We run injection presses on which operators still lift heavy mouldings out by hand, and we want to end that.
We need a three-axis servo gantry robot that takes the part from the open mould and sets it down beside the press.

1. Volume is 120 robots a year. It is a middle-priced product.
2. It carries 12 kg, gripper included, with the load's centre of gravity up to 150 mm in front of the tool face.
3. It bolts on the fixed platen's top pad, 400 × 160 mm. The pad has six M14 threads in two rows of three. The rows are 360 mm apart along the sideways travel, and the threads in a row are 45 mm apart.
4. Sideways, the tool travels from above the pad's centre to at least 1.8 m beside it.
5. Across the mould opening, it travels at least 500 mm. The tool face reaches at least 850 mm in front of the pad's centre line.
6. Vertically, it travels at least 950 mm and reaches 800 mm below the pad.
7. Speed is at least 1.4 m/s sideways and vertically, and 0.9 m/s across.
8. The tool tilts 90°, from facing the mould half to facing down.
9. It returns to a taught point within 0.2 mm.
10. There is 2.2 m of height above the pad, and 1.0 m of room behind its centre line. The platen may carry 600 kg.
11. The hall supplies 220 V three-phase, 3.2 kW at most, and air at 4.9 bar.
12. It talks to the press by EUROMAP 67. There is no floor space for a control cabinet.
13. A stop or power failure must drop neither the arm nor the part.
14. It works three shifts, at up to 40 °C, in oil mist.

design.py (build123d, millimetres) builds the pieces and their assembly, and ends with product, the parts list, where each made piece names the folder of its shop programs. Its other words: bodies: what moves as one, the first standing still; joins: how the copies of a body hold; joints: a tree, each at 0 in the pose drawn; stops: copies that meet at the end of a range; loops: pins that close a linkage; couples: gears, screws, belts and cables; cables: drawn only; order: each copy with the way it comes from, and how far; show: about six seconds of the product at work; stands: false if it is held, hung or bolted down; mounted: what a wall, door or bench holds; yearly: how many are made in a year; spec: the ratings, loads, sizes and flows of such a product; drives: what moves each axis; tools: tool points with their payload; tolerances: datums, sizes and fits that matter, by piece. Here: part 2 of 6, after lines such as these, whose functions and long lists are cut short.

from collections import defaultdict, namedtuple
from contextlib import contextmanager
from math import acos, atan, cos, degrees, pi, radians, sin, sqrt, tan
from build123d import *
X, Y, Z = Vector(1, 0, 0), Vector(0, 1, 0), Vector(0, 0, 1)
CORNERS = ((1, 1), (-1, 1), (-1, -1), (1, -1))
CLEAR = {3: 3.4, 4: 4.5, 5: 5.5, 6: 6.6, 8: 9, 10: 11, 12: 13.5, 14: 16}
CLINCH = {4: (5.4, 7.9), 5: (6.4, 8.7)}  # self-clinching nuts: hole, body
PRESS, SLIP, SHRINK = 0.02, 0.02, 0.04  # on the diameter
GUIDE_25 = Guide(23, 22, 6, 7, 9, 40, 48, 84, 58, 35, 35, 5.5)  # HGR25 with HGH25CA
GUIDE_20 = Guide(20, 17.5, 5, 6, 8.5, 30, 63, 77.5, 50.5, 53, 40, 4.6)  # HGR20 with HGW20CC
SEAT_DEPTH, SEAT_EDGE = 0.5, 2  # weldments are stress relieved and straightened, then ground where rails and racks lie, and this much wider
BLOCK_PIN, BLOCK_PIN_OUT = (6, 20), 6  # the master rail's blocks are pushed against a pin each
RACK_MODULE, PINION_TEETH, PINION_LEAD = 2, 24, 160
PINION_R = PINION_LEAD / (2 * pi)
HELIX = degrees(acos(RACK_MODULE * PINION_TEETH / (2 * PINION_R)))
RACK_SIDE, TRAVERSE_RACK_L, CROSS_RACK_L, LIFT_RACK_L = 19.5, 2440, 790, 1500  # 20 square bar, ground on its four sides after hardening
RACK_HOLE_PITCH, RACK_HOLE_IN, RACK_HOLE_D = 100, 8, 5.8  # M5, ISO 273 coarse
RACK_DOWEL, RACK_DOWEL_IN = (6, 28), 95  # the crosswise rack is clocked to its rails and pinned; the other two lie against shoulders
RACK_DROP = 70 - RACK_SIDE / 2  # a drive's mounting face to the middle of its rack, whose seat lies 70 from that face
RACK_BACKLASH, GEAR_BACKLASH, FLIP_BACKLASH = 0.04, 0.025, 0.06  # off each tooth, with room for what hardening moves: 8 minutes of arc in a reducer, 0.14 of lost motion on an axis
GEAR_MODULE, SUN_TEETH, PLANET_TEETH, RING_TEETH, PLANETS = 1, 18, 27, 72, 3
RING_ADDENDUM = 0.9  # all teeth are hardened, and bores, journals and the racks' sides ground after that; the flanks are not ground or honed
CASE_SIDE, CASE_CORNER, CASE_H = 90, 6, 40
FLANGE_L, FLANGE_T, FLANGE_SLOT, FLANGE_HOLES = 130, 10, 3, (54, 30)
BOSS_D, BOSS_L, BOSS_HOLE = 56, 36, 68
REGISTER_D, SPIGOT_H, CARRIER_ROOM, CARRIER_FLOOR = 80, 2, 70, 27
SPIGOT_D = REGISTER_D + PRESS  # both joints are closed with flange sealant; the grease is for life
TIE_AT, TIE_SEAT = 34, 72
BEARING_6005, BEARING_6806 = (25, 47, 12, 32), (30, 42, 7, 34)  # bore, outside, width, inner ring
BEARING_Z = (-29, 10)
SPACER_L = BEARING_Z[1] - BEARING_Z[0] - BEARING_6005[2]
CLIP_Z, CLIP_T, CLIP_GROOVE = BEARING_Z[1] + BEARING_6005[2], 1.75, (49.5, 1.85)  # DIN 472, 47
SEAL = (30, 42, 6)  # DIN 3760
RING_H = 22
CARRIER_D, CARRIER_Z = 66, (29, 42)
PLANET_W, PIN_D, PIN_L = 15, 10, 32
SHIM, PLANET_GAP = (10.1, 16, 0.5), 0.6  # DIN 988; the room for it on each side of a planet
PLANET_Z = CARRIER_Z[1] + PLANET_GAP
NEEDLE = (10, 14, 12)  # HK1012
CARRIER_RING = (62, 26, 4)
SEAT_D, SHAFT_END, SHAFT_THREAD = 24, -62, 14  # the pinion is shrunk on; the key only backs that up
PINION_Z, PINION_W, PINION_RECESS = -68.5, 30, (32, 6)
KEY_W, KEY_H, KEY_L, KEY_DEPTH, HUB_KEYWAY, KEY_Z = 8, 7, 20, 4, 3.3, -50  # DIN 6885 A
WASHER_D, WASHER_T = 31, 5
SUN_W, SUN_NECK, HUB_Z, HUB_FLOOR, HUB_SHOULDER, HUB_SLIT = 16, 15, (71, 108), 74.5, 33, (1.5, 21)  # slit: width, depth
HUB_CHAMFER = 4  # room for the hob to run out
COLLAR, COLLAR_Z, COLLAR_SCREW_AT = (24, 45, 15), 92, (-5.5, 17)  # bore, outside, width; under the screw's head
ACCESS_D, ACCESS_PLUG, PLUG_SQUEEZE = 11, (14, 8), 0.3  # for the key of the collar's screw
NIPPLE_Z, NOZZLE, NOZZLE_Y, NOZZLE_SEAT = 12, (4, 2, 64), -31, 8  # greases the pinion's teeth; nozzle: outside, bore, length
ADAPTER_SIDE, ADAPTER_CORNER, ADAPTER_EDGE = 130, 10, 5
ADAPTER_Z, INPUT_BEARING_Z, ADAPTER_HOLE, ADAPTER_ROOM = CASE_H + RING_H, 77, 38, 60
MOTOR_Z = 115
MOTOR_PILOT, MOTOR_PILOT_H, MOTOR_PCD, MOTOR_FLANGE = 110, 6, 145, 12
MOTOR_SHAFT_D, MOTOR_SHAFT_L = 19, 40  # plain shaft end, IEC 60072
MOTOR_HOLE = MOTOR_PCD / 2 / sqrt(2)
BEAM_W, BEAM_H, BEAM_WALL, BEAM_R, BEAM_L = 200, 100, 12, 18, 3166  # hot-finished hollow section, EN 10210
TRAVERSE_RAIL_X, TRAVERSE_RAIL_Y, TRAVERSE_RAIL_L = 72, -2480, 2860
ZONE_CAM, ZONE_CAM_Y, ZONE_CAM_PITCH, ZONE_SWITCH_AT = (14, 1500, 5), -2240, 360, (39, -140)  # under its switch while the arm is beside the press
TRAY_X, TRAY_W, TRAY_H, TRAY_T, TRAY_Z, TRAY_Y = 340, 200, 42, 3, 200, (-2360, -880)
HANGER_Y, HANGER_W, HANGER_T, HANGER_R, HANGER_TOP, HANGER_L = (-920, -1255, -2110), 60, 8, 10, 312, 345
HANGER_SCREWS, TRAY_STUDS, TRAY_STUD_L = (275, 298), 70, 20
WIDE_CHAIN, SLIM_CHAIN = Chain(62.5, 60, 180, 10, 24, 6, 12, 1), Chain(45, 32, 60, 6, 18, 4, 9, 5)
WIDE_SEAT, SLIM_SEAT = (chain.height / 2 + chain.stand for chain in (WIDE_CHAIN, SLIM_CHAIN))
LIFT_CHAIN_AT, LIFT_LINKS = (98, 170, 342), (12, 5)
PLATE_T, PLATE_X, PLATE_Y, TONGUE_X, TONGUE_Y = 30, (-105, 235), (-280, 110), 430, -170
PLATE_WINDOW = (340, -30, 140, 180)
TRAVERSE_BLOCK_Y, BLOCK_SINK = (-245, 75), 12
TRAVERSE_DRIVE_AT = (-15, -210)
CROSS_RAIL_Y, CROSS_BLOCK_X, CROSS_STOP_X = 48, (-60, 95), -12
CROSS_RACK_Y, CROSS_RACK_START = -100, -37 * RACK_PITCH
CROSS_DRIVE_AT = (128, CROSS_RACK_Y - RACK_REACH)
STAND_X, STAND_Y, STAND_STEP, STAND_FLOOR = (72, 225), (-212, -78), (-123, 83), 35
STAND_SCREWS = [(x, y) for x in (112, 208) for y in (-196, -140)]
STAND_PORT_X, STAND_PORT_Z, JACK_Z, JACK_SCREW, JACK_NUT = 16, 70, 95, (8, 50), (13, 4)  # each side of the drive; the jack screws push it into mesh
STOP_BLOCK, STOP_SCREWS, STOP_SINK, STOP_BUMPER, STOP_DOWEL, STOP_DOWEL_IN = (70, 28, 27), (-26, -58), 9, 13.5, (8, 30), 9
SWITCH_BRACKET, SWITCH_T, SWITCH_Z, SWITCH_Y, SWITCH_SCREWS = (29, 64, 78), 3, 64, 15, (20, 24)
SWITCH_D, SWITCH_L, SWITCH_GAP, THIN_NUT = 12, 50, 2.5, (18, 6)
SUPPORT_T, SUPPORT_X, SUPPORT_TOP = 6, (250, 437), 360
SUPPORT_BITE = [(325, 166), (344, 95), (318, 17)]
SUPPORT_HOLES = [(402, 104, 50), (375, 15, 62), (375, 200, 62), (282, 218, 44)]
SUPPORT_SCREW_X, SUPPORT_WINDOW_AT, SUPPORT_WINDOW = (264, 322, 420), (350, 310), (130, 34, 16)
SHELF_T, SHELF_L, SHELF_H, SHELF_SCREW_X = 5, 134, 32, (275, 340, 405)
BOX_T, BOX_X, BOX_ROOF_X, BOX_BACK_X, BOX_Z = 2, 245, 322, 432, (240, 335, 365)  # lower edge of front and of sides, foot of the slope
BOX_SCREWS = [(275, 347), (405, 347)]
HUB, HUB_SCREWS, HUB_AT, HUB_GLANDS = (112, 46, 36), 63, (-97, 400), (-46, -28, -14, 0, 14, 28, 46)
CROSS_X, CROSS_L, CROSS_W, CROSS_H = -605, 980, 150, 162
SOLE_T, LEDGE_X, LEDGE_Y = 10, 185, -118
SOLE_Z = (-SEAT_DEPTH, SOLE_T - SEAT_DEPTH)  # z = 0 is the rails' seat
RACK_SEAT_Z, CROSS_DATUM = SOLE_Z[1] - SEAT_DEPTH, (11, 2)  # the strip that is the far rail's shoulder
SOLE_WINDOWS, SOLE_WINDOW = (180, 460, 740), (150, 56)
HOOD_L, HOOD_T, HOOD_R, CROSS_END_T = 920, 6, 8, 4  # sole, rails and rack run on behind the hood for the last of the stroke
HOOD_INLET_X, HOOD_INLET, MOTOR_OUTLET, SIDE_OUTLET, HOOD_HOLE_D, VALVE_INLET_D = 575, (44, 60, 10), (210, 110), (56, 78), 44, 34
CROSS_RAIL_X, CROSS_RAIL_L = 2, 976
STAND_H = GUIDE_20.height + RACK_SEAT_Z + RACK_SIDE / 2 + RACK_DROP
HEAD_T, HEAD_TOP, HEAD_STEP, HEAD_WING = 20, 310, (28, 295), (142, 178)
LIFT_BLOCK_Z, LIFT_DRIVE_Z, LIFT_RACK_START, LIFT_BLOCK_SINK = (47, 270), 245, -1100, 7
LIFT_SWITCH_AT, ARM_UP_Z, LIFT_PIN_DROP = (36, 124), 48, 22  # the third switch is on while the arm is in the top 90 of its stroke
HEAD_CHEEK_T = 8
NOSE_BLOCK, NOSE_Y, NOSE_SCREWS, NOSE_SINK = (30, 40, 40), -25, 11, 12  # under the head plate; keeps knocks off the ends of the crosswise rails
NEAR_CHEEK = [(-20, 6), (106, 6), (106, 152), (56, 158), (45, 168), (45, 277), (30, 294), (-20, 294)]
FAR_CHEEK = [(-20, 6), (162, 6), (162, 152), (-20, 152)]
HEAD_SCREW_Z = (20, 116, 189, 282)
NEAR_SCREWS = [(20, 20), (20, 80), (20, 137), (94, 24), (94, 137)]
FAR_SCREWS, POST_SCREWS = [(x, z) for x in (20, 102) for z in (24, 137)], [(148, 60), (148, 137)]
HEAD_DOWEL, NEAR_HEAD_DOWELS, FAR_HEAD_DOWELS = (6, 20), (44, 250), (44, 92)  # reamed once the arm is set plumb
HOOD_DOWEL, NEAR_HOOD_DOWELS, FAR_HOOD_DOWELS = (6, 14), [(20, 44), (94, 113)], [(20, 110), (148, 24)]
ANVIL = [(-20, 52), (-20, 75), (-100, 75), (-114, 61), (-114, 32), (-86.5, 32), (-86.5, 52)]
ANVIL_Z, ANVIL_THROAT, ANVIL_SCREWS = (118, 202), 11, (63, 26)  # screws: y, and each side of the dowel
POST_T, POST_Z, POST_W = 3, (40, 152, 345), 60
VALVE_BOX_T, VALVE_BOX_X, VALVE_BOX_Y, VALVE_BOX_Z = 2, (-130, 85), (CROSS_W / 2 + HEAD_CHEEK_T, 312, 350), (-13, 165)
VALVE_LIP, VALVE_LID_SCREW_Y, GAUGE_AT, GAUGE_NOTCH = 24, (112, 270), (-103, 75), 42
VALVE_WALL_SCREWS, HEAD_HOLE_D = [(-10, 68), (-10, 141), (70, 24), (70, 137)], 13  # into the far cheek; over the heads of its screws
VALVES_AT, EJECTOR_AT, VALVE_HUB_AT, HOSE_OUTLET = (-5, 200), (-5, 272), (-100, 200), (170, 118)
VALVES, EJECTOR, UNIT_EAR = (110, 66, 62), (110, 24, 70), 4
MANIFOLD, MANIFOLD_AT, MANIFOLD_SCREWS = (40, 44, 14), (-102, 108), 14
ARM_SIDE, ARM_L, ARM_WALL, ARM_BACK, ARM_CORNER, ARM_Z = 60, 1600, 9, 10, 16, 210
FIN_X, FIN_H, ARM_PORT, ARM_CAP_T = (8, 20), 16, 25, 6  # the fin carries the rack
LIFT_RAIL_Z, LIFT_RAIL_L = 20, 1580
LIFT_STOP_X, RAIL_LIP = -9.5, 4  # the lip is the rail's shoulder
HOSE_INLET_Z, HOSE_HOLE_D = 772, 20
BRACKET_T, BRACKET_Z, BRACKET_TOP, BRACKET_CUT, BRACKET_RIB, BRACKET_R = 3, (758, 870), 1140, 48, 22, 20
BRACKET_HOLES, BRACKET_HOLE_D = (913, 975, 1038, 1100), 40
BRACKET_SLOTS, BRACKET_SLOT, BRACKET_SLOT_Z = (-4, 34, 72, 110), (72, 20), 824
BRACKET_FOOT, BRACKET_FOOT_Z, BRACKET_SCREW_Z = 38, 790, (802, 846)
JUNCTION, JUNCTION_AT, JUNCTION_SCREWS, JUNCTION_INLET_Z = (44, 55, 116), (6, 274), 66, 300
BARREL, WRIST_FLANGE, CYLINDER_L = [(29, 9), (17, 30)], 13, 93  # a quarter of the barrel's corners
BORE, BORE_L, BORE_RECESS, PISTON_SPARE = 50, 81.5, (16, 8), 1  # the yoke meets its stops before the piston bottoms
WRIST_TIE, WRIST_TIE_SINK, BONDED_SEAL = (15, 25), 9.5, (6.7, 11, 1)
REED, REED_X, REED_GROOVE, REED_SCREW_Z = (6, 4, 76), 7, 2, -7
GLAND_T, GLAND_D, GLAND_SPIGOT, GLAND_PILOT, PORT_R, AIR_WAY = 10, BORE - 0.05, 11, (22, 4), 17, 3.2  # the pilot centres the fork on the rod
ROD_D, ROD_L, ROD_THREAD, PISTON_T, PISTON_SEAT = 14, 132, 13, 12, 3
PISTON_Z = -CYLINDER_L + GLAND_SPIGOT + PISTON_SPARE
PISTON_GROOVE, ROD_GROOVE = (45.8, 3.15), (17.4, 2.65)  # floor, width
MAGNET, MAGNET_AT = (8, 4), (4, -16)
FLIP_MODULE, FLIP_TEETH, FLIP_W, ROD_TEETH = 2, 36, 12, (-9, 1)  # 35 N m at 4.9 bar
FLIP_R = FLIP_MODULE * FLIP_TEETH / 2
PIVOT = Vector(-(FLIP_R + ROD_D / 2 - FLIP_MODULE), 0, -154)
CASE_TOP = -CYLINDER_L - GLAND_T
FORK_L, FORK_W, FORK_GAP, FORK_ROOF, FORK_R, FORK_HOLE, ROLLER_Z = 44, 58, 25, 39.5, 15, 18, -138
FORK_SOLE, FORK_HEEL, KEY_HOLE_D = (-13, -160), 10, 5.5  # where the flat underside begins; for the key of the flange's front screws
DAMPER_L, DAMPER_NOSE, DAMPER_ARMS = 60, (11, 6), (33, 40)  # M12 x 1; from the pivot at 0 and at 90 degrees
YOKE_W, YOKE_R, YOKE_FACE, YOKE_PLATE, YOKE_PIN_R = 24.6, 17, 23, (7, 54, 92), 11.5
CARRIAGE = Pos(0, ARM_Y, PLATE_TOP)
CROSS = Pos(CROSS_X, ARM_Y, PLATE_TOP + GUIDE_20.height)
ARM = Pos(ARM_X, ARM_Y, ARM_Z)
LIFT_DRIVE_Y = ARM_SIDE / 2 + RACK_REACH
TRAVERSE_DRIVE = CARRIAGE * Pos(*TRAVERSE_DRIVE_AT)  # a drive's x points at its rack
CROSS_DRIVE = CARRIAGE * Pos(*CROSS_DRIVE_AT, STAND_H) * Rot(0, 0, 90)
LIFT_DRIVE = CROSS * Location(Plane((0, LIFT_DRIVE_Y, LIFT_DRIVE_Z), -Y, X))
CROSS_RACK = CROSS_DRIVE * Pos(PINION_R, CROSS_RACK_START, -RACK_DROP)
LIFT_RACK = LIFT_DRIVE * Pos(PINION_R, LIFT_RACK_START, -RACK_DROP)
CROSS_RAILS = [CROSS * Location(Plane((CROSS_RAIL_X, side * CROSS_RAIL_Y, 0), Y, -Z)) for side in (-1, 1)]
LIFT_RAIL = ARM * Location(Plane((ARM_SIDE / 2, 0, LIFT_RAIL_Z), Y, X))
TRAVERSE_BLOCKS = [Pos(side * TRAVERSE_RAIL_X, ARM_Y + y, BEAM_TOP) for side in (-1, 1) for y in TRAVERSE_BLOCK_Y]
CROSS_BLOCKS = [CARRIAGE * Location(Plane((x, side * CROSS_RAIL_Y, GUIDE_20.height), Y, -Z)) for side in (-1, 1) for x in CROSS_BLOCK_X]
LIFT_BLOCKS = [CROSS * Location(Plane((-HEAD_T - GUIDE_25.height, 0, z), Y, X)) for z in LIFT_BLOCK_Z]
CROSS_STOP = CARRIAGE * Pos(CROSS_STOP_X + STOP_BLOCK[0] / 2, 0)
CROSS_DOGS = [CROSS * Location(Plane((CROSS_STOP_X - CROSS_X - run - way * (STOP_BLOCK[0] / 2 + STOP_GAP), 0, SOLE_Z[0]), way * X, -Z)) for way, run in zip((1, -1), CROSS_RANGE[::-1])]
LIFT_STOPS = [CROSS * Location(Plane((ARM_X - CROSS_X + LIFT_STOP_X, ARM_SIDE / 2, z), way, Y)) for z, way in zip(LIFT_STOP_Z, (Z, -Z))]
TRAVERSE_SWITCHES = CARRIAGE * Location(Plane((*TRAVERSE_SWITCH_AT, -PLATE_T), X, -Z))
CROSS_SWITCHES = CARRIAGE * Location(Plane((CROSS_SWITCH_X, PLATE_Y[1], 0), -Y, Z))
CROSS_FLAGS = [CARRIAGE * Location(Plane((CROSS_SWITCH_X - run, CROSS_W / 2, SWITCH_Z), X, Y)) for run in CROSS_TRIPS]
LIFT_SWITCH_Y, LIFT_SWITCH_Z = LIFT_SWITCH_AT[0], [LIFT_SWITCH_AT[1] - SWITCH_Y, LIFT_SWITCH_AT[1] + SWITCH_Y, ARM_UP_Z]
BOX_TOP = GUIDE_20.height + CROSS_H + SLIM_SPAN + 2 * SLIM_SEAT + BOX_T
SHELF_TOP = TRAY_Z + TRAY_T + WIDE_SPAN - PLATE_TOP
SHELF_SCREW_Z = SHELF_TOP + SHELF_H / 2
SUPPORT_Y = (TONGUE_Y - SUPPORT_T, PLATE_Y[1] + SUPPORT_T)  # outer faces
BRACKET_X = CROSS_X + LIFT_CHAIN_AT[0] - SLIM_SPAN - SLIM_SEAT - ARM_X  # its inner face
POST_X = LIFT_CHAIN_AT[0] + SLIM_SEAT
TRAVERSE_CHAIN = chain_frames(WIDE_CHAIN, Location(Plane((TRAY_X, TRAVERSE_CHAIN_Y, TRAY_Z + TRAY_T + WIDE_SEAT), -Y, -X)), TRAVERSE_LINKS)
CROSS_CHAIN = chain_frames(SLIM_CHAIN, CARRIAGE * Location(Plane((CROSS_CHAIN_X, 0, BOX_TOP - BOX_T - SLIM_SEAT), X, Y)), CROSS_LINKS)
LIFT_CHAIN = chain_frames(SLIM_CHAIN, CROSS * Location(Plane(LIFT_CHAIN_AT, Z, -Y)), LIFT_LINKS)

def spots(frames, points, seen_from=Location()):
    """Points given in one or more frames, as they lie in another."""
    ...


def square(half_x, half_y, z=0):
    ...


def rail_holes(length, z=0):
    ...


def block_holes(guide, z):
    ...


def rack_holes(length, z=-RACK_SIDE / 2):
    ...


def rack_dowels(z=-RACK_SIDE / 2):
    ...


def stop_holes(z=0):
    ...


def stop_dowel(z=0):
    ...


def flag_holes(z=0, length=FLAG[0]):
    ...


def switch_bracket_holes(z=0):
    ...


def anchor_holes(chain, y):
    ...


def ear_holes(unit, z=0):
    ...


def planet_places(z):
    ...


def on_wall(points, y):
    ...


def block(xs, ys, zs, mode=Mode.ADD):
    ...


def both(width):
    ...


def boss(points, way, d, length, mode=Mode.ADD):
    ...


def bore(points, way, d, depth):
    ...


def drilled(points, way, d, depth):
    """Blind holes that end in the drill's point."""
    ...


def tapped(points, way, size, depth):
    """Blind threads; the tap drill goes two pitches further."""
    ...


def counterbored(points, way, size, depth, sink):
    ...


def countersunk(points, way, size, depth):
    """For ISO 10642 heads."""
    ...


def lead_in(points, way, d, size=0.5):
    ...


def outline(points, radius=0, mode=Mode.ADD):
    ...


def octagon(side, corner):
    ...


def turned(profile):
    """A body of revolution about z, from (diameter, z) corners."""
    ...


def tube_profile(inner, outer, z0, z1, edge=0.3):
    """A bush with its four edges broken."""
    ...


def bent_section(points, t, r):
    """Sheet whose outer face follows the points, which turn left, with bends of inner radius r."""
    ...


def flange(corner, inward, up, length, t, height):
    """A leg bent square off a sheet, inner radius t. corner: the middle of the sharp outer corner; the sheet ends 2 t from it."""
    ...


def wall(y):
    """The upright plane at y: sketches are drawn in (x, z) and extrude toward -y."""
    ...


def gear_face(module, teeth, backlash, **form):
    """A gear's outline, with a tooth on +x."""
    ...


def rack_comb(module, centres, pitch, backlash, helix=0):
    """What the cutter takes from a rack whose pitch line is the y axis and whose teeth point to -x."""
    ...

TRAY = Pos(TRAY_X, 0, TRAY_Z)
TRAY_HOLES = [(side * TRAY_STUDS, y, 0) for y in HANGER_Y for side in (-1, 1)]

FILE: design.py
TRAY_NUTS = spots(TRAVERSE_CHAIN[0], anchor_holes(WIDE_CHAIN, -WIDE_SEAT - TRAY_T), TRAY)


def make_tray():
    with BuildPart() as tray:
        with BuildSketch(wall(TRAY_Y[1])):
            bent_section([(-TRAY_W / 2, TRAY_H), (-TRAY_W / 2, 0), (TRAY_W / 2, 0), (TRAY_W / 2, TRAY_H)], TRAY_T, TRAY_T)
        extrude(amount=TRAY_Y[1] - TRAY_Y[0])
        bore(TRAY_HOLES, Z, 5, TRAY_T)  # flush studs
        bore(TRAY_NUTS, Z, CLINCH[5][0], TRAY_T)
    return tray.part


def make_hanger():
    """The origin is the outer corner, on the beam's rear face."""
    low = TRAY_Z - HANGER_T
    with BuildPart() as hanger:
        with BuildSketch(Plane.XZ):
            bent_section([(0, HANGER_TOP - low), (0, 0), (HANGER_L, 0)], HANGER_T, HANGER_R)
        extrude(amount=HANGER_W / 2, both=True)
        bore([(0, 0, z - low) for z in HANGER_SCREWS], X, CLEAR[8], HANGER_T)
        bore([(TRAY_X - BEAM_W / 2 + side * TRAY_STUDS, 0, 0) for side in (-1, 1)], Z, CLEAR[6], HANGER_T)
    return hanger.part


# ================================================================ reducer
RING_Z = (CASE_H + SPIGOT_H, ADAPTER_Z - SPIGOT_H)
PINION_TOP = PINION_Z + PINION_W
ROOM_FLOOR, SLEEVE_D = INPUT_BEARING_Z + BEARING_6806[2] + 1, COLLAR[0] - SLIP
PIN_Z = PLANET_Z + PLANET_W + PLANET_GAP + CARRIER_RING[2] - PIN_L
COLLAR_SCREW = Vector(*COLLAR_SCREW_AT, COLLAR_Z + COLLAR[2] / 2)
ACCESS, NIPPLE = Vector(-ADAPTER_SIDE / 2, COLLAR_SCREW.Y, COLLAR_SCREW.Z), Vector(0, -CASE_SIDE / 2, NIPPLE_Z)


def make_reducer_housing():
    with BuildPart() as housing:
        with BuildSketch():
            RectangleRounded(FLANGE_L, CASE_SIDE, 8)
            with Locations(*square(*FLANGE_HOLES)):
                SlotCenterToCenter(FLANGE_SLOT, CLEAR[8], mode=Mode.SUBTRACT)  # the slots set the mesh
        extrude(amount=FLANGE_T)
        with BuildSketch():
            outline(octagon(CASE_SIDE, CASE_CORNER))
        extrude(amount=CASE_H)
        boss([(0, 0, CASE_H)], Z, SPIGOT_D, SPIGOT_H)
        boss([(0, 0, 0)], -Z, BOSS_D, BOSS_L)
        bore([(0, 0, CARRIER_FLOOR)], Z, CARRIER_ROOM, CASE_H)
        bore([(0, 0, BEARING_Z[0])], Z, BEARING_6005[1] - PRESS, CARRIER_FLOOR - BEARING_Z[0])
        bore([(0, 0, CLIP_Z)], Z, *CLIP_GROOVE)
        bore([(0, 0, -BOSS_L)], Z, SEAL[1], BEARING_Z[0] + BOSS_L)
        lead_in([(0, 0, CARRIER_FLOOR)], -Z, BEARING_6005[1] - PRESS)
        lead_in([(0, 0, -BOSS_L)], Z, SEAL[1])
        tapped(square(TIE_AT, TIE_AT, CASE_H), -Z, 6, 15)
        tapped([NIPPLE], Y, 6, 15)
        bore([(0, NOZZLE_Y, 0)], Z, NOZZLE[0] - PRESS, NIPPLE_Z)
    return housing.part


def make_ring_gear():
    with BuildPart() as ring:
        with BuildSketch():
            outline(octagon(CASE_SIDE, CASE_CORNER))
            add(gear_face(GEAR_MODULE, RING_TEETH, -GEAR_BACKLASH, addendum=1.25, dedendum=RING_ADDENDUM), mode=Mode.SUBTRACT)
        extrude(amount=RING_H)
        for z, way in ((0, Z), (RING_H, -Z)):
            bore([(0, 0, z)], way, REGISTER_D, SPIGOT_H + 0.2)
            lead_in([(0, 0, z)], way, REGISTER_D)
        bore(square(TIE_AT, TIE_AT), Z, CLEAR[6], RING_H)
    return ring.part


def make_motor_adapter():
    pilot_floor = MOTOR_Z - MOTOR_PILOT_H - 0.5
    with BuildPart() as adapter:
        with BuildSketch(Plane.XY.offset(ADAPTER_Z)):
            outline(octagon(ADAPTER_SIDE, ADAPTER_CORNER))
        extrude(amount=MOTOR_Z - ADAPTER_Z)
        chamfer(adapter.edges().group_by(Axis.Z)[0], ADAPTER_EDGE)
        boss([(0, 0, ADAPTER_Z)], -Z, SPIGOT_D, SPIGOT_H)
        bore([(0, 0, RING_Z[1])], Z, CARRIER_ROOM, 2 * SPIGOT_H)
        bore([(0, 0, RING_Z[1])], Z, ADAPTER_HOLE, MOTOR_Z)
        bore([(0, 0, INPUT_BEARING_Z)], Z, BEARING_6806[1] - PRESS, MOTOR_Z)
        bore([(0, 0, ROOM_FLOOR)], Z, ADAPTER_ROOM, MOTOR_Z)
        lead_in([(0, 0, ROOM_FLOOR)], -Z, BEARING_6806[1] - PRESS)
        bore([ACCESS], X, ACCESS_D, ADAPTER_SIDE / 2)
        bore([(0, 0, pilot_floor)], Z, MOTOR_PILOT + SLIP, MOTOR_Z)
        lead_in([(0, 0, MOTOR_Z)], -Z, MOTOR_PILOT + SLIP)
        counterbored(square(TIE_AT, TIE_AT, pilot_floor), -Z, 6, pilot_floor - ADAPTER_Z, pilot_floor - TIE_SEAT)
        tapped(square(MOTOR_HOLE, MOTOR_HOLE, MOTOR_Z), -Z, 8, 16)
    return adapter.part


JOURNAL_D, SHOULDER_D = BEARING_6005[0] + 0.01, 31
OUTPUT_SHAFT = [(0, SHAFT_END), (SEAT_D + SHRINK - 1, SHAFT_END), (SEAT_D + SHRINK, SHAFT_END + 0.5), (SEAT_D + SHRINK, BEARING_Z[0] + 0.5), (JOURNAL_D, BEARING_Z[0] + 1),
                (JOURNAL_D, CLIP_Z), (SHOULDER_D, CLIP_Z), (SHOULDER_D, CARRIER_Z[0]), (CARRIER_D - 1, CARRIER_Z[0]), (CARRIER_D, CARRIER_Z[0] + 0.5), (CARRIER_D, CARRIER_Z[1]), (0, CARRIER_Z[1])]


def make_output_shaft():
    """Planet carrier and shaft in one."""
    pins = [place.position for place in planet_places(CARRIER_Z[1])]
    with BuildPart() as shaft:
        turned(OUTPUT_SHAFT)
        bore(pins, -Z, PIN_D - PRESS, CARRIER_Z[1] - CARRIER_Z[0])
        lead_in(pins, -Z, PIN_D - PRESS, 0.3)
        tapped([(0, 0, SHAFT_END)], Z, 6, SHAFT_THREAD)
        with BuildSketch(Plane((SEAT_D / 2 - KEY_DEPTH, 0, KEY_Z), Z, X)):
            SlotOverall(KEY_L, KEY_W)
        extrude(amount=KEY_W, mode=Mode.SUBTRACT)
    return shaft.part


def make_planet():
    with BuildPart() as planet:
        extrude(gear_face(GEAR_MODULE, PLANET_TEETH, GEAR_BACKLASH), PLANET_W, dir=Z)
        bore([(0, 0, 0)], Z, NEEDLE[1] - PRESS, PLANET_W)
        lead_in([(0, 0, PLANET_W)], -Z, NEEDLE[1] - PRESS)
    return planet.part


def make_carrier_ring():
    outer, inner, t = CARRIER_RING
    with BuildPart() as ring:
        with BuildSketch():
            Circle(outer / 2)
            Circle(inner / 2, mode=Mode.SUBTRACT)
        extrude(amount=t)
        bore([place.position for place in planet_places(0)], Z, PIN_D - PRESS, t)
    return ring.part


def make_sun():
    """Runs in the adapter's bearing; a collar draws its slit sleeve on to the motor's shaft."""
    journal, shoulder = BEARING_6806[0] + 0.01, INPUT_BEARING_Z + BEARING_6806[2]
    with BuildPart() as sun:
        extrude(Pos(0, 0, PLANET_Z) * gear_face(GEAR_MODULE, SUN_TEETH, GEAR_BACKLASH), SUN_W, dir=Z)
        turned([(0, PLANET_Z + SUN_W), (SUN_NECK, PLANET_Z + SUN_W), (SUN_NECK, HUB_Z[0]), (journal - 2 * HUB_CHAMFER, HUB_Z[0]), (journal, HUB_Z[0] + HUB_CHAMFER), (journal, shoulder),
                (HUB_SHOULDER, shoulder), (HUB_SHOULDER, COLLAR_Z), (SLEEVE_D, COLLAR_Z), (SLEEVE_D, HUB_Z[1] - 0.5), (SLEEVE_D - 1, HUB_Z[1]), (0, HUB_Z[1])])
        bore([(0, 0, HUB_FLOOR)], Z, MOTOR_SHAFT_D + SLIP, HUB_Z[1])
        lead_in([(0, 0, HUB_Z[1])], -Z, MOTOR_SHAFT_D + SLIP)
        block(both(HUB_SLIT[0]), both(HUB_SHOULDER), (HUB_Z[1] - HUB_SLIT[1], HUB_Z[1]), Mode.SUBTRACT)
    return sun.part


def make_pinion():
    """z = 0 is the middle of the rack, where a tooth points to +x."""
    low, twist = PINION_Z + RACK_DROP, degrees(tan(radians(HELIX)) / PINION_R)
    teeth = gear_face(RACK_MODULE, PINION_TEETH, RACK_BACKLASH, helix=HELIX)
    with BuildPart() as pinion:
        loft([Pos(0, 0, low + z) * Rot(0, 0, (low + z) * twist) * teeth for z in range(0, PINION_W + 1, 3)], ruled=True)
        bore([(0, 0, low)], Z, SEAT_D, PINION_W)
        bore([(0, 0, low)], Z, *PINION_RECESS)
        lead_in([(0, 0, low + PINION_W)], -Z, SEAT_D)
        block((0, SEAT_D / 2 + HUB_KEYWAY), both(KEY_W), (low, low + PINION_W), Mode.SUBTRACT)
    return pinion.part


INNER_SPACER = tube_profile(BEARING_6005[0] + 0.2, SHOULDER_D, 0, SPACER_L)
OUTER_SPACER = tube_profile(41, BEARING_6005[1] - 0.1, 0, SPACER_L)
PINION_SPACER = tube_profile(SEAT_D + 0.1, SEAL[0], 0, BEARING_Z[0] - PINION_TOP, 0.5)
END_WASHER = [(2.24 * 6, 0), (WASHER_D, 0), (WASHER_D, WASHER_T), (CLEAR[6], WASHER_T), (CLEAR[6], (2.24 * 6 - CLEAR[6]) / 2)]


def make_inner_spacer():
    with BuildPart() as spacer:
        turned(INNER_SPACER)
    return spacer.part


def make_outer_spacer():
    with BuildPart() as spacer:
        turned(OUTER_SPACER)
    return spacer.part


def make_pinion_spacer():
    """The output seal runs on it."""
    with BuildPart() as spacer:
        turned(PINION_SPACER)
    return spacer.part


def make_end_washer():
    with BuildPart() as washer:
        turned(END_WASHER)
    return washer.part


# ================================================================ traverse carriage
SUPPORT_SCREWS = [(x, -PLATE_T / 2) for x in SUPPORT_SCREW_X]
TRAVERSE_PINS = [(TRAVERSE_RAIL_X + (GUIDE_25.block_w + BLOCK_PIN[0]) / 2, y) for y in TRAVERSE_BLOCK_Y]
CROSS_PINS = [(x, CROSS_RAIL_Y + (GUIDE_20.block_w + BLOCK_PIN[0]) / 2) for x in CROSS_BLOCK_X]
STAND_PORTS = [(CROSS_DRIVE_AT[0] + side * STAND_PORT_X, STAND_Y[0]) for side in (-1, 1)]


def make_carriage_plate():
    with BuildPart() as plate:
        with BuildSketch() as plan:
            outline([(PLATE_X[0], PLATE_Y[0]), (PLATE_X[1], PLATE_Y[0]), (PLATE_X[1], TONGUE_Y), (TONGUE_X, TONGUE_Y), (TONGUE_X, PLATE_Y[1]), (PLATE_X[0], PLATE_Y[1])])
            fillet(plan.vertices().sort_by_distance((PLATE_X[1], TONGUE_Y, 0))[0], 12)
            with Locations(PLATE_WINDOW[:2]):
                RectangleRounded(*PLATE_WINDOW[2:], 20, mode=Mode.SUBTRACT)
        extrude(amount=-PLATE_T)
        bore([TRAVERSE_DRIVE_AT], -Z, BOSS_HOLE, PLATE_T)
        tapped(spots(TRAVERSE_DRIVE, square(*FLANGE_HOLES), CARRIAGE), -Z, 8, 18)
        counterbored(spots(TRAVERSE_BLOCKS, block_holes(GUIDE_25, GUIDE_25.height + PLATE_T), CARRIAGE), -Z, 6, PLATE_T, BLOCK_SINK)
        tapped(spots(CROSS_BLOCKS, block_holes(GUIDE_20, GUIDE_20.height), CARRIAGE), -Z, 5, 12)
        bore(TRAVERSE_PINS + CROSS_PINS, -Z, BLOCK_PIN[0] - PRESS, PLATE_T)
        tapped(spots(CROSS_STOP, stop_holes(), CARRIAGE), -Z, 8, 14)
        bore(spots(CROSS_STOP, stop_dowel(), CARRIAGE), -Z, STOP_DOWEL[0] - PRESS, PLATE_T)
        bore([ZONE_SWITCH_AT], -Z, SWITCH_D, PLATE_T)  # M12 x 1
        tapped(spots(CROSS_SWITCHES, switch_bracket_holes(), CARRIAGE), -Z, 5, 11)
        tapped(spots(TRAVERSE_SWITCHES, switch_bracket_holes(), CARRIAGE), Z, 5, 11)
        counterbored([(x, y, -PLATE_T) for x, y in STAND_SCREWS], Z, 8, PLATE_T, 9)
        for y, way in ((TONGUE_Y, Y), (PLATE_Y[1], -Y)):
            tapped(on_wall(SUPPORT_SCREWS, y), way, 8, 16)
    return plate.part


def make_drive_stand():
    """Lifts the crosswise drive over its rack; the origin is the carriage's."""
    with BuildPart() as stand:
        block(STAND_X, STAND_Y, (0, STAND_H))
        block(STAND_X, (STAND_STEP[0], STAND_Y[1]), (0, STAND_STEP[1]), Mode.SUBTRACT)
        bore([(*CROSS_DRIVE_AT, STAND_FLOOR)], Z, BOSS_HOLE, STAND_H)
        tapped(spots(CROSS_DRIVE, square(*FLANGE_HOLES), CARRIAGE), -Z, 8, 17)
        tapped(STAND_SCREWS, Z, 8, 16)
        reach = CROSS_DRIVE_AT[1] - STAND_Y[0] - 20
        bore([(*port, STAND_PORT_Z) for port in STAND_PORTS], Y, 14, reach)  # to look at the mesh
        bore([(*port, JACK_Z) for port in STAND_PORTS], Y, JACK_SCREW[0], reach)
    return stand.part


def make_switch_bracket():
    depth, width, height = SWITCH_BRACKET
    with BuildPart() as bracket:
        with BuildSketch(Plane.XZ):
            bent_section([(0, height), (0, 0), (depth, 0)], SWITCH_T, SWITCH_T)
        extrude(amount=width / 2, both=True)
        bore(switch_bracket_holes(), Z, CLEAR[5], SWITCH_T)
        bore([(0, side * SWITCH_Y, SWITCH_Z) for side in (-1, 1)], X, SWITCH_D + 0.5, SWITCH_T)
    return bracket.part


def make_rear_support():
    """Flat: x as on the carriage, y up."""
    front, back = SUPPORT_X
    with BuildPart() as support:
        with BuildSketch() as plan:
            with BuildLine():
                Polyline(SUPPORT_BITE[2], (front, SUPPORT_BITE[2][1]), (front, -PLATE_T), (back, -PLATE_T), (back, SUPPORT_TOP), (front, SUPPORT_TOP), (front, SUPPORT_BITE[0][1]), SUPPORT_BITE[0])
                ThreePointArc(*SUPPORT_BITE)
            make_face()
            fillet(plan.vertices(), 5)
            with Locations(SUPPORT_WINDOW_AT):
                RectangleRounded(*SUPPORT_WINDOW, mode=Mode.SUBTRACT)
        extrude(amount=SUPPORT_T, dir=Z)
        for x, y, d in SUPPORT_HOLES:
            bore([(x, y)], Z, d, SUPPORT_T)
        bore(SUPPORT_SCREWS, Z, CLEAR[8], SUPPORT_T)
        bore(BOX_SCREWS + [(x, SHELF_SCREW_Z) for x in SHELF_SCREW_X], Z, 5, SUPPORT_T)
    return support.part


SHELF = CARRIAGE * Pos(TRAY_X, SUPPORT_Y[0], SHELF_TOP - SHELF_T)


def make_chain_shelf():
    with BuildPart() as shelf:
        with BuildSketch(Plane.YZ):
            bent_section([(-SHELF_L, 0), (0, 0), (0, SHELF_H + SHELF_T)], SHELF_T, SHELF_T)
        extrude(amount=WIDE_CHAIN.width / 2, both=True)
        bore([(x - TRAY_X, 0, SHELF_T + SHELF_H / 2) for x in SHELF_SCREW_X], -Y, CLEAR[5], SHELF_T)
        bore(spots(TRAVERSE_CHAIN[-1], anchor_holes(WIDE_CHAIN, WIDE_SEAT), SHELF), -Z, 5, SHELF_T)
    return shelf.part


REAR_HUB = CARRIAGE * Location(Plane((BOX_X + BOX_T, *HUB_AT), Y, X))
HUB_HOLES = [(side * HUB_SCREWS, 0, 0) for side in (-1, 1)]
ROOF_NUTS = spots(CROSS_CHAIN[0], anchor_holes(SLIM_CHAIN, -SLIM_SEAT - BOX_T), CARRIAGE)
REAR_HUB_NUTS = spots(REAR_HUB * Pos(0, 0, -BOX_T), HUB_HOLES, CARRIAGE)


def make_rear_box():
    """Front, roof and two sides from one blank; the origin is the carriage's."""
    t, (low, side_low, knee) = BOX_T, BOX_Z
    near, far = SUPPORT_Y[0] - t, SUPPORT_Y[1] + t
    with BuildPart() as box:
        block((BOX_X, BOX_X + t), (near + 2 * t, far - 2 * t), (low, BOX_TOP - 2 * t))
        flange((BOX_X, (near + far) / 2, BOX_TOP), -Z, X, far - near - 4 * t, t, BOX_ROOF_X - BOX_X)
        for y, inward, face in ((near, Y, near + t), (far, -Y, far)):
            flange((BOX_X, y, (side_low + BOX_TOP - 2 * t) / 2), inward, X, BOX_TOP - 2 * t - side_low, t, 4 * t)
            with BuildSketch(wall(face)):
                outline([(BOX_X + 4 * t, side_low), (BOX_BACK_X, side_low), (BOX_BACK_X, knee), (BOX_ROOF_X, BOX_TOP), (BOX_X + 4 * t, BOX_TOP)])
            extrude(amount=t)
            bore(on_wall(BOX_SCREWS, y), inward, CLEAR[5], t)
        bore(ROOF_NUTS, -Z, CLINCH[5][0], t)
        bore(REAR_HUB_NUTS, X, CLINCH[4][0], t)
    return box.part


# ================================================================ crosswise beam and head
CROSS_DATUM_Y = CROSS_RAIL_Y + GUIDE_20.w / 2
RAIL_SEATS = [(-CROSS_DATUM_Y - SEAT_EDGE, GUIDE_20.w + SEAT_EDGE - CROSS_DATUM_Y), (CROSS_DATUM_Y - GUIDE_20.w - SEAT_EDGE, CROSS_DATUM_Y)]
RACK_SEAT = (LEDGE_Y, CROSS_RACK_Y + SEAT_EDGE)


def make_cross_sole():
    half = CROSS_W / 2
    with BuildPart() as sole:
        with BuildSketch(Plane.XY.offset(SOLE_Z[0])):
            outline([(0, -half), (LEDGE_X, -half), (LEDGE_X, LEDGE_Y), (CROSS_L, LEDGE_Y), (CROSS_L, half), (0, half)])
            with Locations(*[(x, 0) for x in SOLE_WINDOWS]):
                SlotOverall(*SOLE_WINDOW, mode=Mode.SUBTRACT)
        extrude(amount=SOLE_T)
        for seat in RAIL_SEATS:
            block((0, CROSS_L), seat, (SOLE_Z[0], 0), Mode.SUBTRACT)
        block((LEDGE_X, CROSS_L), RACK_SEAT, (RACK_SEAT_Z, SOLE_Z[1]), Mode.SUBTRACT)
        bore(spots(CROSS_RAILS, rail_holes(CROSS_RAIL_L), CROSS), Z, GUIDE_20.screw, SOLE_T)
        bore(spots(CROSS_RACK, rack_holes(CROSS_RACK_L), CROSS), -Z, 5, SOLE_T)
        bore(spots(CROSS_RACK, rack_dowels(), CROSS), -Z, RACK_DOWEL[0] - PRESS, SOLE_T)
        bore(spots(CROSS_DOGS, stop_holes(), CROSS), Z, 8, SOLE_T)
        bore(spots(CROSS_DOGS, stop_dowel(), CROSS), Z, STOP_DOWEL[0] - PRESS, SOLE_T)
    return sole.part


def make_cross_datum():
    """Stitch-welded under the sole along its outer edge; y = 0 is the shoulder."""
    with BuildPart() as strip:
        block((0, CROSS_L), (0, CROSS_DATUM[0]), (-CROSS_DATUM[1], 0))
    return strip.part

def make_cross_hood():
    half = CROSS_W / 2
    with BuildPart() as hood:
        with BuildSketch(Plane.YZ):
            bent_section([(half, SOLE_Z[1]), (half, CROSS_H), (-half, CROSS_H), (-half, SOLE_Z[1])], HOOD_T, HOOD_R)
        extrude(amount=HOOD_L)
        with BuildSketch(Plane((HOOD_INLET_X, 0, CROSS_H))):
            RectangleRounded(*HOOD_INLET)
        extrude(amount=-HOOD_T, mode=Mode.SUBTRACT)
        bore(on_wall([SIDE_OUTLET, MOTOR_OUTLET], half), -Y, HOOD_HOLE_D, HOOD_T)
        bore(on_wall(NEAR_SCREWS, -half), Y, 6, HOOD_T)
        bore(on_wall(FAR_SCREWS + POST_SCREWS, half), -Y, 6, HOOD_T)
        bore(on_wall(NEAR_HOOD_DOWELS, -half), Y, HOOD_DOWEL[0] - PRESS, HOOD_T)
        bore(on_wall(FAR_HOOD_DOWELS, half), -Y, HOOD_DOWEL[0] - PRESS, HOOD_T)
        bore(spots(CROSS_FLAGS, flag_holes(), CROSS), -Y, 5, HOOD_T)
        bore(spots(CROSS_CHAIN[-1], anchor_holes(SLIM_CHAIN, -SLIM_SEAT), CROSS), -Z, 5, HOOD_T)
    return hood.part


def make_cross_end():
    with BuildPart() as end:
        with BuildSketch() as plan:
            Rectangle(CROSS_W, CROSS_H - SOLE_Z[1], align=(Align.CENTER, Align.MIN))
            fillet(plan.vertices().group_by(Axis.Y)[-1], HOOD_R + HOOD_T)
        extrude(amount=CROSS_END_T)
    return end.part


HEAD_SCREWS = [(-HEAD_T / 2, z) for z in HEAD_SCREW_Z]
NEAR_PINS, FAR_PINS = ([(-HEAD_T / 2, z) for z in levels] for levels in (NEAR_HEAD_DOWELS, FAR_HEAD_DOWELS))
LIFT_PINS = [(-HEAD_T, (GUIDE_25.block_w + BLOCK_PIN[0]) / 2, z - LIFT_PIN_DROP) for z in LIFT_BLOCK_Z]
ANVIL_DOWEL = Vector(0, ANVIL_SCREWS[0], sum(ANVIL_Z) / 2)
ANVIL_HOLES = [ANVIL_DOWEL + Z * side * ANVIL_SCREWS[1] for side in (-1, 1)]
NOSE_HOLES = [(-HEAD_T / 2, NOSE_Y + side * NOSE_SCREWS, 0) for side in (-1, 1)]


def make_head_plate():
    half = CROSS_W / 2
    with BuildPart() as plate:
        with BuildSketch(Plane.YZ) as plan:
            outline([(-half, 0), (half, 0), (half, HEAD_WING[1]), HEAD_WING, (HEAD_WING[0], HEAD_STEP[1]), HEAD_STEP, (HEAD_STEP[0], HEAD_TOP), (-half, HEAD_TOP)])
            fillet([plan.vertices().sort_by_distance(corner)[0] for corner in ((half, HEAD_WING[1], 0), (*HEAD_STEP, 0))], 6)
        extrude(amount=-HEAD_T)
        bore([(0, LIFT_DRIVE_Y, LIFT_DRIVE_Z)], -X, BOSS_HOLE, HEAD_T)
        bore(spots(LIFT_DRIVE, square(*FLANGE_HOLES), CROSS), -X, 8, HEAD_T)
        counterbored(spots(LIFT_BLOCKS, block_holes(GUIDE_25, GUIDE_25.height + HEAD_T), CROSS), -X, 6, HEAD_T, LIFT_BLOCK_SINK)
        bore(LIFT_PINS, X, BLOCK_PIN[0] - PRESS, HEAD_T)
        bore([(0, LIFT_SWITCH_Y, z) for z in LIFT_SWITCH_Z], -X, SWITCH_D, HEAD_T)  # M12 x 1
        tapped(on_wall(HEAD_SCREWS, -half), Y, 6, 14)
        tapped(on_wall(HEAD_SCREWS[:2], half), -Y, 6, 14)
        for pins, y, way in ((NEAR_PINS, -half, Y), (FAR_PINS, half, -Y)):
            drilled(on_wall(pins, y), way, HEAD_DOWEL[0] - PRESS, HEAD_DOWEL[1] - HEAD_CHEEK_T + 3)
        counterbored(ANVIL_HOLES, -X, 8, HEAD_T, STOP_SINK)
        bore([ANVIL_DOWEL], -X, STOP_DOWEL[0] - PRESS, HEAD_T)
        tapped(NOSE_HOLES, Z, 6, 14)
    return plate.part


def make_nose_block():
    """The origin is the crosswise beam's."""
    length, width, height = NOSE_BLOCK
    with BuildPart() as nose:
        block((-length, 0), (NOSE_Y - width / 2, NOSE_Y + width / 2), (-height, 0))
        counterbored([(x, y, -height) for x, y, _ in NOSE_HOLES], Z, 6, height, NOSE_SINK)
    return nose.part


def make_near_cheek():
    with BuildPart() as cheek:
        with BuildSketch():
            outline(NEAR_CHEEK, 4)
        extrude(amount=HEAD_CHEEK_T)
        bore(HEAD_SCREWS + NEAR_SCREWS, Z, CLEAR[6], HEAD_CHEEK_T)
        bore(NEAR_PINS + NEAR_HOOD_DOWELS, Z, HEAD_DOWEL[0] - PRESS, HEAD_CHEEK_T)
    return cheek.part


def make_far_cheek():
    with BuildPart() as cheek:
        with BuildSketch():
            outline(FAR_CHEEK, 4)
        extrude(amount=HEAD_CHEEK_T)
        bore(HEAD_SCREWS[:2] + FAR_SCREWS + POST_SCREWS, Z, CLEAR[6], HEAD_CHEEK_T)
        bore(FAR_PINS + FAR_HOOD_DOWELS, Z, HEAD_DOWEL[0] - PRESS, HEAD_CHEEK_T)
        bore(VALVE_WALL_SCREWS, Z, 6, HEAD_CHEEK_T)
        bore([SIDE_OUTLET], Z, HOOD_HOLE_D, HEAD_CHEEK_T)
    return cheek.part


def make_anvil():
    """Stands on the head plate's face and reaches round the rack to meet the arm's bumpers; the origin is the crosswise beam's."""
    with BuildPart() as anvil:
        with BuildSketch(Plane.XY.offset(ANVIL_Z[0])) as plan:
            outline(ANVIL)
            fillet(plan.vertices().sort_by_distance((*ANVIL[-1], 0))[0], ANVIL_THROAT)
        extrude(amount=ANVIL_Z[1] - ANVIL_Z[0])
        tapped([hole - X * HEAD_T for hole in ANVIL_HOLES], -X, 8, 21)
        drilled([ANVIL_DOWEL - X * HEAD_T], -X, STOP_DOWEL[0] - PRESS, STOP_DOWEL[1] - HEAD_T + 3)
    return anvil.part


POST_NUTS = spots(LIFT_CHAIN[0], anchor_holes(SLIM_CHAIN, -SLIM_SEAT - POST_T), CROSS)


def make_chain_post():
    """The origin is the crosswise beam's."""
    t, (low, knee, top), root = POST_T, POST_Z, VALVE_BOX_Y[0]
    inner, outer = LIFT_CHAIN_AT[1] - POST_W / 2, LIFT_CHAIN_AT[1] + POST_W / 2
    with BuildPart() as post:
        with BuildSketch(Plane.YZ.offset(POST_X)):
            outline([(root + 2 * t, low), (outer, low), (outer, top), (inner, top), (inner, knee + 20), (inner - 20, knee), (root + 2 * t, knee)])
        extrude(amount=t)
        flange((POST_X, root, (low + knee) / 2), Y, X, knee - low, t, FAR_CHEEK[1][0] - POST_X)
        bore(on_wall(POST_SCREWS, root), Y, CLEAR[6], t)
        bore(POST_NUTS, -X, CLINCH[5][0], t)
    return post.part


VALVE_FLOOR, VALVE_WALL_TOP = VALVE_BOX_Z[0] + VALVE_BOX_T, VALVE_BOX_Z[1] - 2 * VALVE_BOX_T
VALVE_UNITS = [CROSS * Pos(*at, VALVE_FLOOR) for at in (VALVES_AT, EJECTOR_AT)]
VALVE_HUB = CROSS * Pos(*VALVE_HUB_AT, VALVE_FLOOR) * Rot(0, 0, 90)
LID_SCREW_Z = (VALVE_BOX_Z[0] + 15, VALVE_BOX_Z[1] - 15)  # front, rear
MANIFOLD_PLACE = CROSS * Pos(*MANIFOLD_AT, VALVE_BOX_Z[1])
MANIFOLD_HOLES = [(i * MANIFOLD_SCREWS, -i * MANIFOLD_SCREWS, 0) for i in (-1, 1)]
MANIFOLD_NUTS = spots(MANIFOLD_PLACE * Pos(0, 0, -VALVE_BOX_T), MANIFOLD_HOLES, CROSS)
FLOOR_NUTS = spots(VALVE_UNITS, ear_holes(VALVES, -VALVE_BOX_T), CROSS) + spots(VALVE_HUB * Pos(0, 0, -VALVE_BOX_T), HUB_HOLES, CROSS)


def make_valve_box():
    """Floor and two sides, between which the end walls are welded; the origin is the crosswise beam's."""
    t, (near, far, _), low, top = VALVE_BOX_T, VALVE_BOX_Y, VALVE_BOX_Z[0], VALVE_WALL_TOP
    with BuildPart() as box:
        with BuildSketch(Plane.YZ.offset(VALVE_BOX_X[0] + t)):
            bent_section([(near, top), (near, low), (far, low), (far, top)], t, t)
        extrude(amount=VALVE_BOX_X[1] - VALVE_BOX_X[0] - 2 * t)
        bore(on_wall(VALVE_WALL_SCREWS, near), Y, CLEAR[6], t)
        bore(on_wall(HEAD_SCREWS[:2] + FAR_SCREWS[:2], near), Y, HEAD_HOLE_D, t)
        bore(on_wall(VALVE_WALL_SCREWS, far), -Y, 14, t)  # for the driver
        bore(on_wall([SIDE_OUTLET], near), Y, VALVE_INLET_D, t)
        bore(on_wall([GAUGE_AT], far), -Y, SWITCH_D + 0.5, t)
        bore(FLOOR_NUTS, Z, CLINCH[4][0], t)
    return box.part


def valve_box_end(screw_z):
    """Flat: x across the box, y up."""
    t, (near, far, _) = VALVE_BOX_T, VALVE_BOX_Y
    with BuildSketch() as plan:
        with Locations((near + t, VALVE_FLOOR)):
            Rectangle(far - near - 2 * t, VALVE_WALL_TOP - VALVE_FLOOR, align=Align.MIN)
        fillet(plan.vertices().group_by(Axis.Y)[0], t + 0.5)
    extrude(plan.sketch, t)
    bore([(y, screw_z) for y in VALVE_LID_SCREW_Y], Z, CLINCH[4][0], t)


def make_valve_box_front():
    with BuildPart() as end:
        valve_box_end(LID_SCREW_Z[0])
    return end.part


def make_valve_box_back():
    with BuildPart() as end:
        valve_box_end(LID_SCREW_Z[1])
        bore([HOSE_OUTLET], Z, HOOD_HOLE_D, VALVE_BOX_T)
    return end.part


def make_valve_lid():
    t, (front, back), (low, top) = VALVE_BOX_T, VALVE_BOX_X, VALVE_BOX_Z
    with BuildPart() as lid:
        with BuildSketch(wall(VALVE_BOX_Y[2])):
            bent_section([(back, top - VALVE_LIP), (back, top), (front, top), (front, low)], t, t)
        extrude(amount=VALVE_BOX_Y[2] - VALVE_BOX_Y[0])
        bore([(front, VALVE_BOX_Y[2] + 10, GAUGE_AT[1])], X, 2 * GAUGE_NOTCH, t)
        for x, inward, z in ((front, X, LID_SCREW_Z[0]), (back, -X, LID_SCREW_Z[1])):
            bore([(x, y, z) for y in VALVE_LID_SCREW_Y], inward, CLEAR[4], t)
        bore(MANIFOLD_NUTS, Z, CLINCH[4][0], t)
        bore([(*MANIFOLD_AT, top)], -Z, 16, t)
    return lid.part


# ================================================================ arm
def arm_section():
    """Outside and inside of the extrusion."""
    half = ARM_SIDE / 2
    side, back, corner = half - ARM_WALL, half - ARM_BACK, half - ARM_CORNER
    outside = octagon(ARM_SIDE, 1)
    outside[3:3] = [(FIN_X[1], half), (FIN_X[1], half + FIN_H), (FIN_X[0], half + FIN_H), (FIN_X[0], half)]
    outside[1:1] = [(half, GUIDE_25.w / 2), (half + RAIL_LIP, GUIDE_25.w / 2), (half + RAIL_LIP, GUIDE_25.w / 2 + RAIL_LIP), (half, GUIDE_25.w / 2 + RAIL_LIP)]
    inside = [(back, -corner), (back, corner), (corner, side), (-corner, side), (-side, corner), (-side, -corner), (-corner, -side), (corner, -side)]
    return outside, inside


BRACKET_SCREWS = [(-ARM_SIDE / 2, BRACKET_SLOTS[0], z) for z in BRACKET_SCREW_Z]  # the driver goes through the first slot
BRACKET_NUTS = spots(LIFT_CHAIN[-1], anchor_holes(SLIM_CHAIN, -SLIM_SEAT - BRACKET_T), ARM)
JUNCTION_PLACE = ARM * Location(Plane((JUNCTION_AT[0], -ARM_SIDE / 2, JUNCTION_AT[1]), X, -Y))
JUNCTION_HOLES = [(0, side * JUNCTION_SCREWS, 0) for side in (-1, 1)]


def make_arm():
    half = ARM_SIDE / 2
    outside, inside = arm_section()
    with BuildPart() as arm:
        with BuildSketch():
            outline(outside)
            outline(inside, mode=Mode.SUBTRACT)
        extrude(amount=ARM_L)
        bore(spots(LIFT_RAIL, rail_holes(LIFT_RAIL_L), ARM), -X, GUIDE_25.screw, ARM_BACK)
        bore(spots(LIFT_RACK, rack_holes(LIFT_RACK_L), ARM), -X, RACK_HOLE_D, FIN_X[1] - FIN_X[0])
        bore(spots(LIFT_STOPS, stop_holes(), ARM), -Y, 8, ARM_WALL)
        bore(spots(LIFT_STOPS, stop_dowel(), ARM), -Y, STOP_DOWEL[0] - PRESS, ARM_WALL)
        bore(spots(JUNCTION_PLACE, JUNCTION_HOLES, ARM), Y, 5, ARM_WALL)
        bore(BRACKET_SCREWS, X, 5, ARM_WALL)
        bore([(-half, 0, HOSE_INLET_Z)], X, HOSE_HOLE_D, ARM_WALL)
        bore([(0, -half, JUNCTION_INLET_Z)], Y, HOSE_HOLE_D, ARM_WALL)
        for z, way in ((0, Z), (ARM_L, -Z)):
            tapped(square(ARM_PORT, ARM_PORT, z), way, 5, 14)
    return arm.part


def make_arm_cap():
    with BuildPart() as cap:
        with BuildSketch():
            RectangleRounded(ARM_SIDE + 3, ARM_SIDE + 3, 3)
        extrude(amount=ARM_CAP_T)
        countersunk(square(ARM_PORT, ARM_PORT, ARM_CAP_T), -Z, 5, ARM_CAP_T)
    return cap.part


def make_chain_bracket():
    """Holds the arm's end of the chain and backs its front run; the origin is the arm's."""
    t, (low, high), face = BRACKET_T, BRACKET_Z, BRACKET_X - BRACKET_T
    inner, outer, root = LIFT_CHAIN_AT[1] - POST_W / 2, LIFT_CHAIN_AT[1] + POST_W / 2, -ARM_SIDE / 2
    rib_low = high + 12
    with BuildPart() as bracket:
        with BuildSketch(Plane.YZ.offset(face)) as plan:
            outline([(root + 2 * t, low), (outer - BRACKET_CUT, low), (outer, low + BRACKET_CUT), (outer, BRACKET_TOP), (inner, BRACKET_TOP), (inner, high), (root + 2 * t, high)])
            fillet(plan.vertices().sort_by_distance((outer, low, 0))[:2], BRACKET_R)
            fillet(plan.vertices().sort_by_distance((outer, BRACKET_TOP, 0))[0], BRACKET_R / 2)
            with Locations(*[(y, BRACKET_SLOT_Z) for y in BRACKET_SLOTS]):
                SlotOverall(*BRACKET_SLOT, rotation=90, mode=Mode.SUBTRACT)
            with Locations(*[(LIFT_CHAIN_AT[1] + 2, z) for z in BRACKET_HOLES]):
                Circle(BRACKET_HOLE_D / 2, mode=Mode.SUBTRACT)
        extrude(amount=t)
        flange((face, root, (low + high) / 2), Y, X, high - low, t, root - face - 2 * t)
        flange((root, root, (BRACKET_FOOT_Z + high) / 2), -X, Y, high - BRACKET_FOOT_Z, t, BRACKET_FOOT)
        flange((face, inner - 2 * t, (rib_low + BRACKET_TOP) / 2), Y, X, BRACKET_TOP - rib_low, t, BRACKET_RIB)
        bore(BRACKET_SCREWS, -X, CLEAR[5], t)
        bore(BRACKET_NUTS, X, CLINCH[5][0], t)
    return bracket.part


# ================================================================ wrist
UPPER_PORT, LOWER_PORT = Vector(ARM_SIDE / 2, 0, -WRIST_FLANGE / 2), Vector(BARREL[0][0], 0, CASE_TOP + GLAND_T / 2)
GLAND_TOP = -CYLINDER_L + GLAND_SPIGOT
GLAND_RING_Z, ROD_RING_Z = GLAND_TOP - GLAND_SPIGOT / 2, GLAND_TOP - 3.5  # the rod's teeth stay below its seal
ROD_TOP = PISTON_Z + PISTON_SEAT
BARREL_SECTION = [(i * x, j * y) for i, j in CORNERS for x, y in BARREL[::i * j]]
REED_FLOOR = REED_GROOVE - ARM_SIDE / 2
DAMPER_Y, YOKE_BACK = (FORK_W + FORK_GAP) / 4, YOKE_FACE - YOKE_PLATE[0]
DAMPER_NOSES = [(PIVOT + Vector(-YOKE_BACK, DAMPER_Y, DAMPER_ARMS[0]), X), (PIVOT + Vector(DAMPER_ARMS[1], -DAMPER_Y, -YOKE_BACK), Z)]  # and the way into the fork
DAMPER_SEATS = [Vector(-FORK_L / 2, DAMPER_Y, PIVOT.Z + DAMPER_ARMS[0]), Vector(PIVOT.X + DAMPER_ARMS[1], -DAMPER_Y, FORK_SOLE[1])]


def make_wrist_cylinder():
    low = -CYLINDER_L
    with BuildPart() as cylinder:
        with BuildSketch():
            RectangleRounded(ARM_SIDE, ARM_SIDE, 4)
        extrude(amount=-WRIST_FLANGE)
        with BuildSketch():
            outline(BARREL_SECTION)
        extrude(amount=low)
        bore([(0, 0, low)], Z, BORE, BORE_L)
        bore([(0, 0, low + BORE_L)], Z, *BORE_RECESS)
        lead_in([(0, 0, low)], Z, BORE, 0.8)
        bore(square(ARM_PORT, ARM_PORT), -Z, CLEAR[5], WRIST_FLANGE)
        counterbored(square(*WRIST_TIE), -Z, 4, CYLINDER_L, WRIST_TIE_SINK)
        bore([UPPER_PORT], -X, 4.2, UPPER_PORT.X)
        bore([UPPER_PORT], -X, 5, 7)
        for side in (-1, 1):  # switch grooves
            block((side * REED_X - REED[0] / 2, side * REED_X + REED[0] / 2), (-ARM_SIDE / 2, REED_FLOOR), (low, 0), Mode.SUBTRACT)
        tapped([(REED_X, REED_FLOOR, REED_SCREW_Z)], Y, 3, 5.5)
    return cylinder.part


def groove_profile(outer, groove, z):
    floor, width = groove
    return [(outer, z - width / 2), (floor, z - width / 2), (floor, z + width / 2), (outer, z + width / 2)]


def make_wrist_gland():
    """Closes the cylinder, guides the rod and carries the lower port."""
    low = CASE_TOP - GLAND_PILOT[1]
    with BuildPart() as gland:
        with BuildSketch(Plane.XY.offset(CASE_TOP)):
            outline(BARREL_SECTION)
        extrude(amount=GLAND_T)
        turned([(0, -CYLINDER_L), (GLAND_D, -CYLINDER_L), *groove_profile(GLAND_D, PISTON_GROOVE, GLAND_RING_Z), (GLAND_D, GLAND_TOP), (0, GLAND_TOP)])
        boss([(0, 0, low)], Z, GLAND_PILOT[0] - SLIP, GLAND_PILOT[1])
        bore([(0, 0, low)], Z, ROD_D, GLAND_TOP - low)
        bore([(0, 0, ROD_RING_Z - ROD_GROOVE[1] / 2)], Z, *ROD_GROOVE)
        lead_in([(0, 0, low)], Z, ROD_D)
        bore(square(*WRIST_TIE, CASE_TOP), Z, CLEAR[4], GLAND_T)
        drilled([(PORT_R, 0, GLAND_TOP)], -Z, AIR_WAY, GLAND_TOP - LOWER_PORT.Z)
        drilled([LOWER_PORT], -X, 4.2, LOWER_PORT.X - PORT_R)
        bore([LOWER_PORT], -X, 5, 7)
    return gland.part


PISTON_D = BORE - 0.1
PISTON = [(CLEAR[6], PISTON_SEAT), (ROD_D, PISTON_SEAT), (ROD_D, 0), (PISTON_D - 1, 0), (PISTON_D, 0.5), *groove_profile(PISTON_D, PISTON_GROOVE, PISTON_T / 2),
          (PISTON_D, PISTON_T - 0.5), (PISTON_D - 1, PISTON_T), (CLEAR[6], PISTON_T)]


def make_piston():
    with BuildPart() as piston:
        turned(PISTON)
        bore([(*MAGNET_AT, PISTON_T)], -Z, MAGNET[0] + 0.1, MAGNET[1])
    return piston.part


ROD_SHANK = ROD_D - 0.04
RACK_ROD = [(0, ROD_TOP - ROD_L), (ROD_SHANK - 1, ROD_TOP - ROD_L), (ROD_SHANK, ROD_TOP - ROD_L + 0.5), (ROD_SHANK, ROD_TOP - 1.5), (ROD_SHANK - 1.5, ROD_TOP), (0, ROD_TOP)]
ROD_GAPS = [PIVOT.Z + k * pi * FLIP_MODULE for k in range(ROD_TEETH[0], ROD_TEETH[1] + 1)]


def make_rack_rod():
    """The piston rod; its lower half is a rack, hardened all round for the sector and the back-up roller."""
    with BuildPart() as rod:
        turned(RACK_ROD)
        across = Plane((PIVOT.X + FLIP_R, ROD_D / 2, 0), X, -Y)
        extrude(across * rack_comb(FLIP_MODULE, ROD_GAPS, pi * FLIP_MODULE, FLIP_BACKLASH), ROD_D, dir=-Y, mode=Mode.SUBTRACT)
        tapped([(0, 0, ROD_TOP)], -Z, 6, ROD_THREAD)
    return rod.part
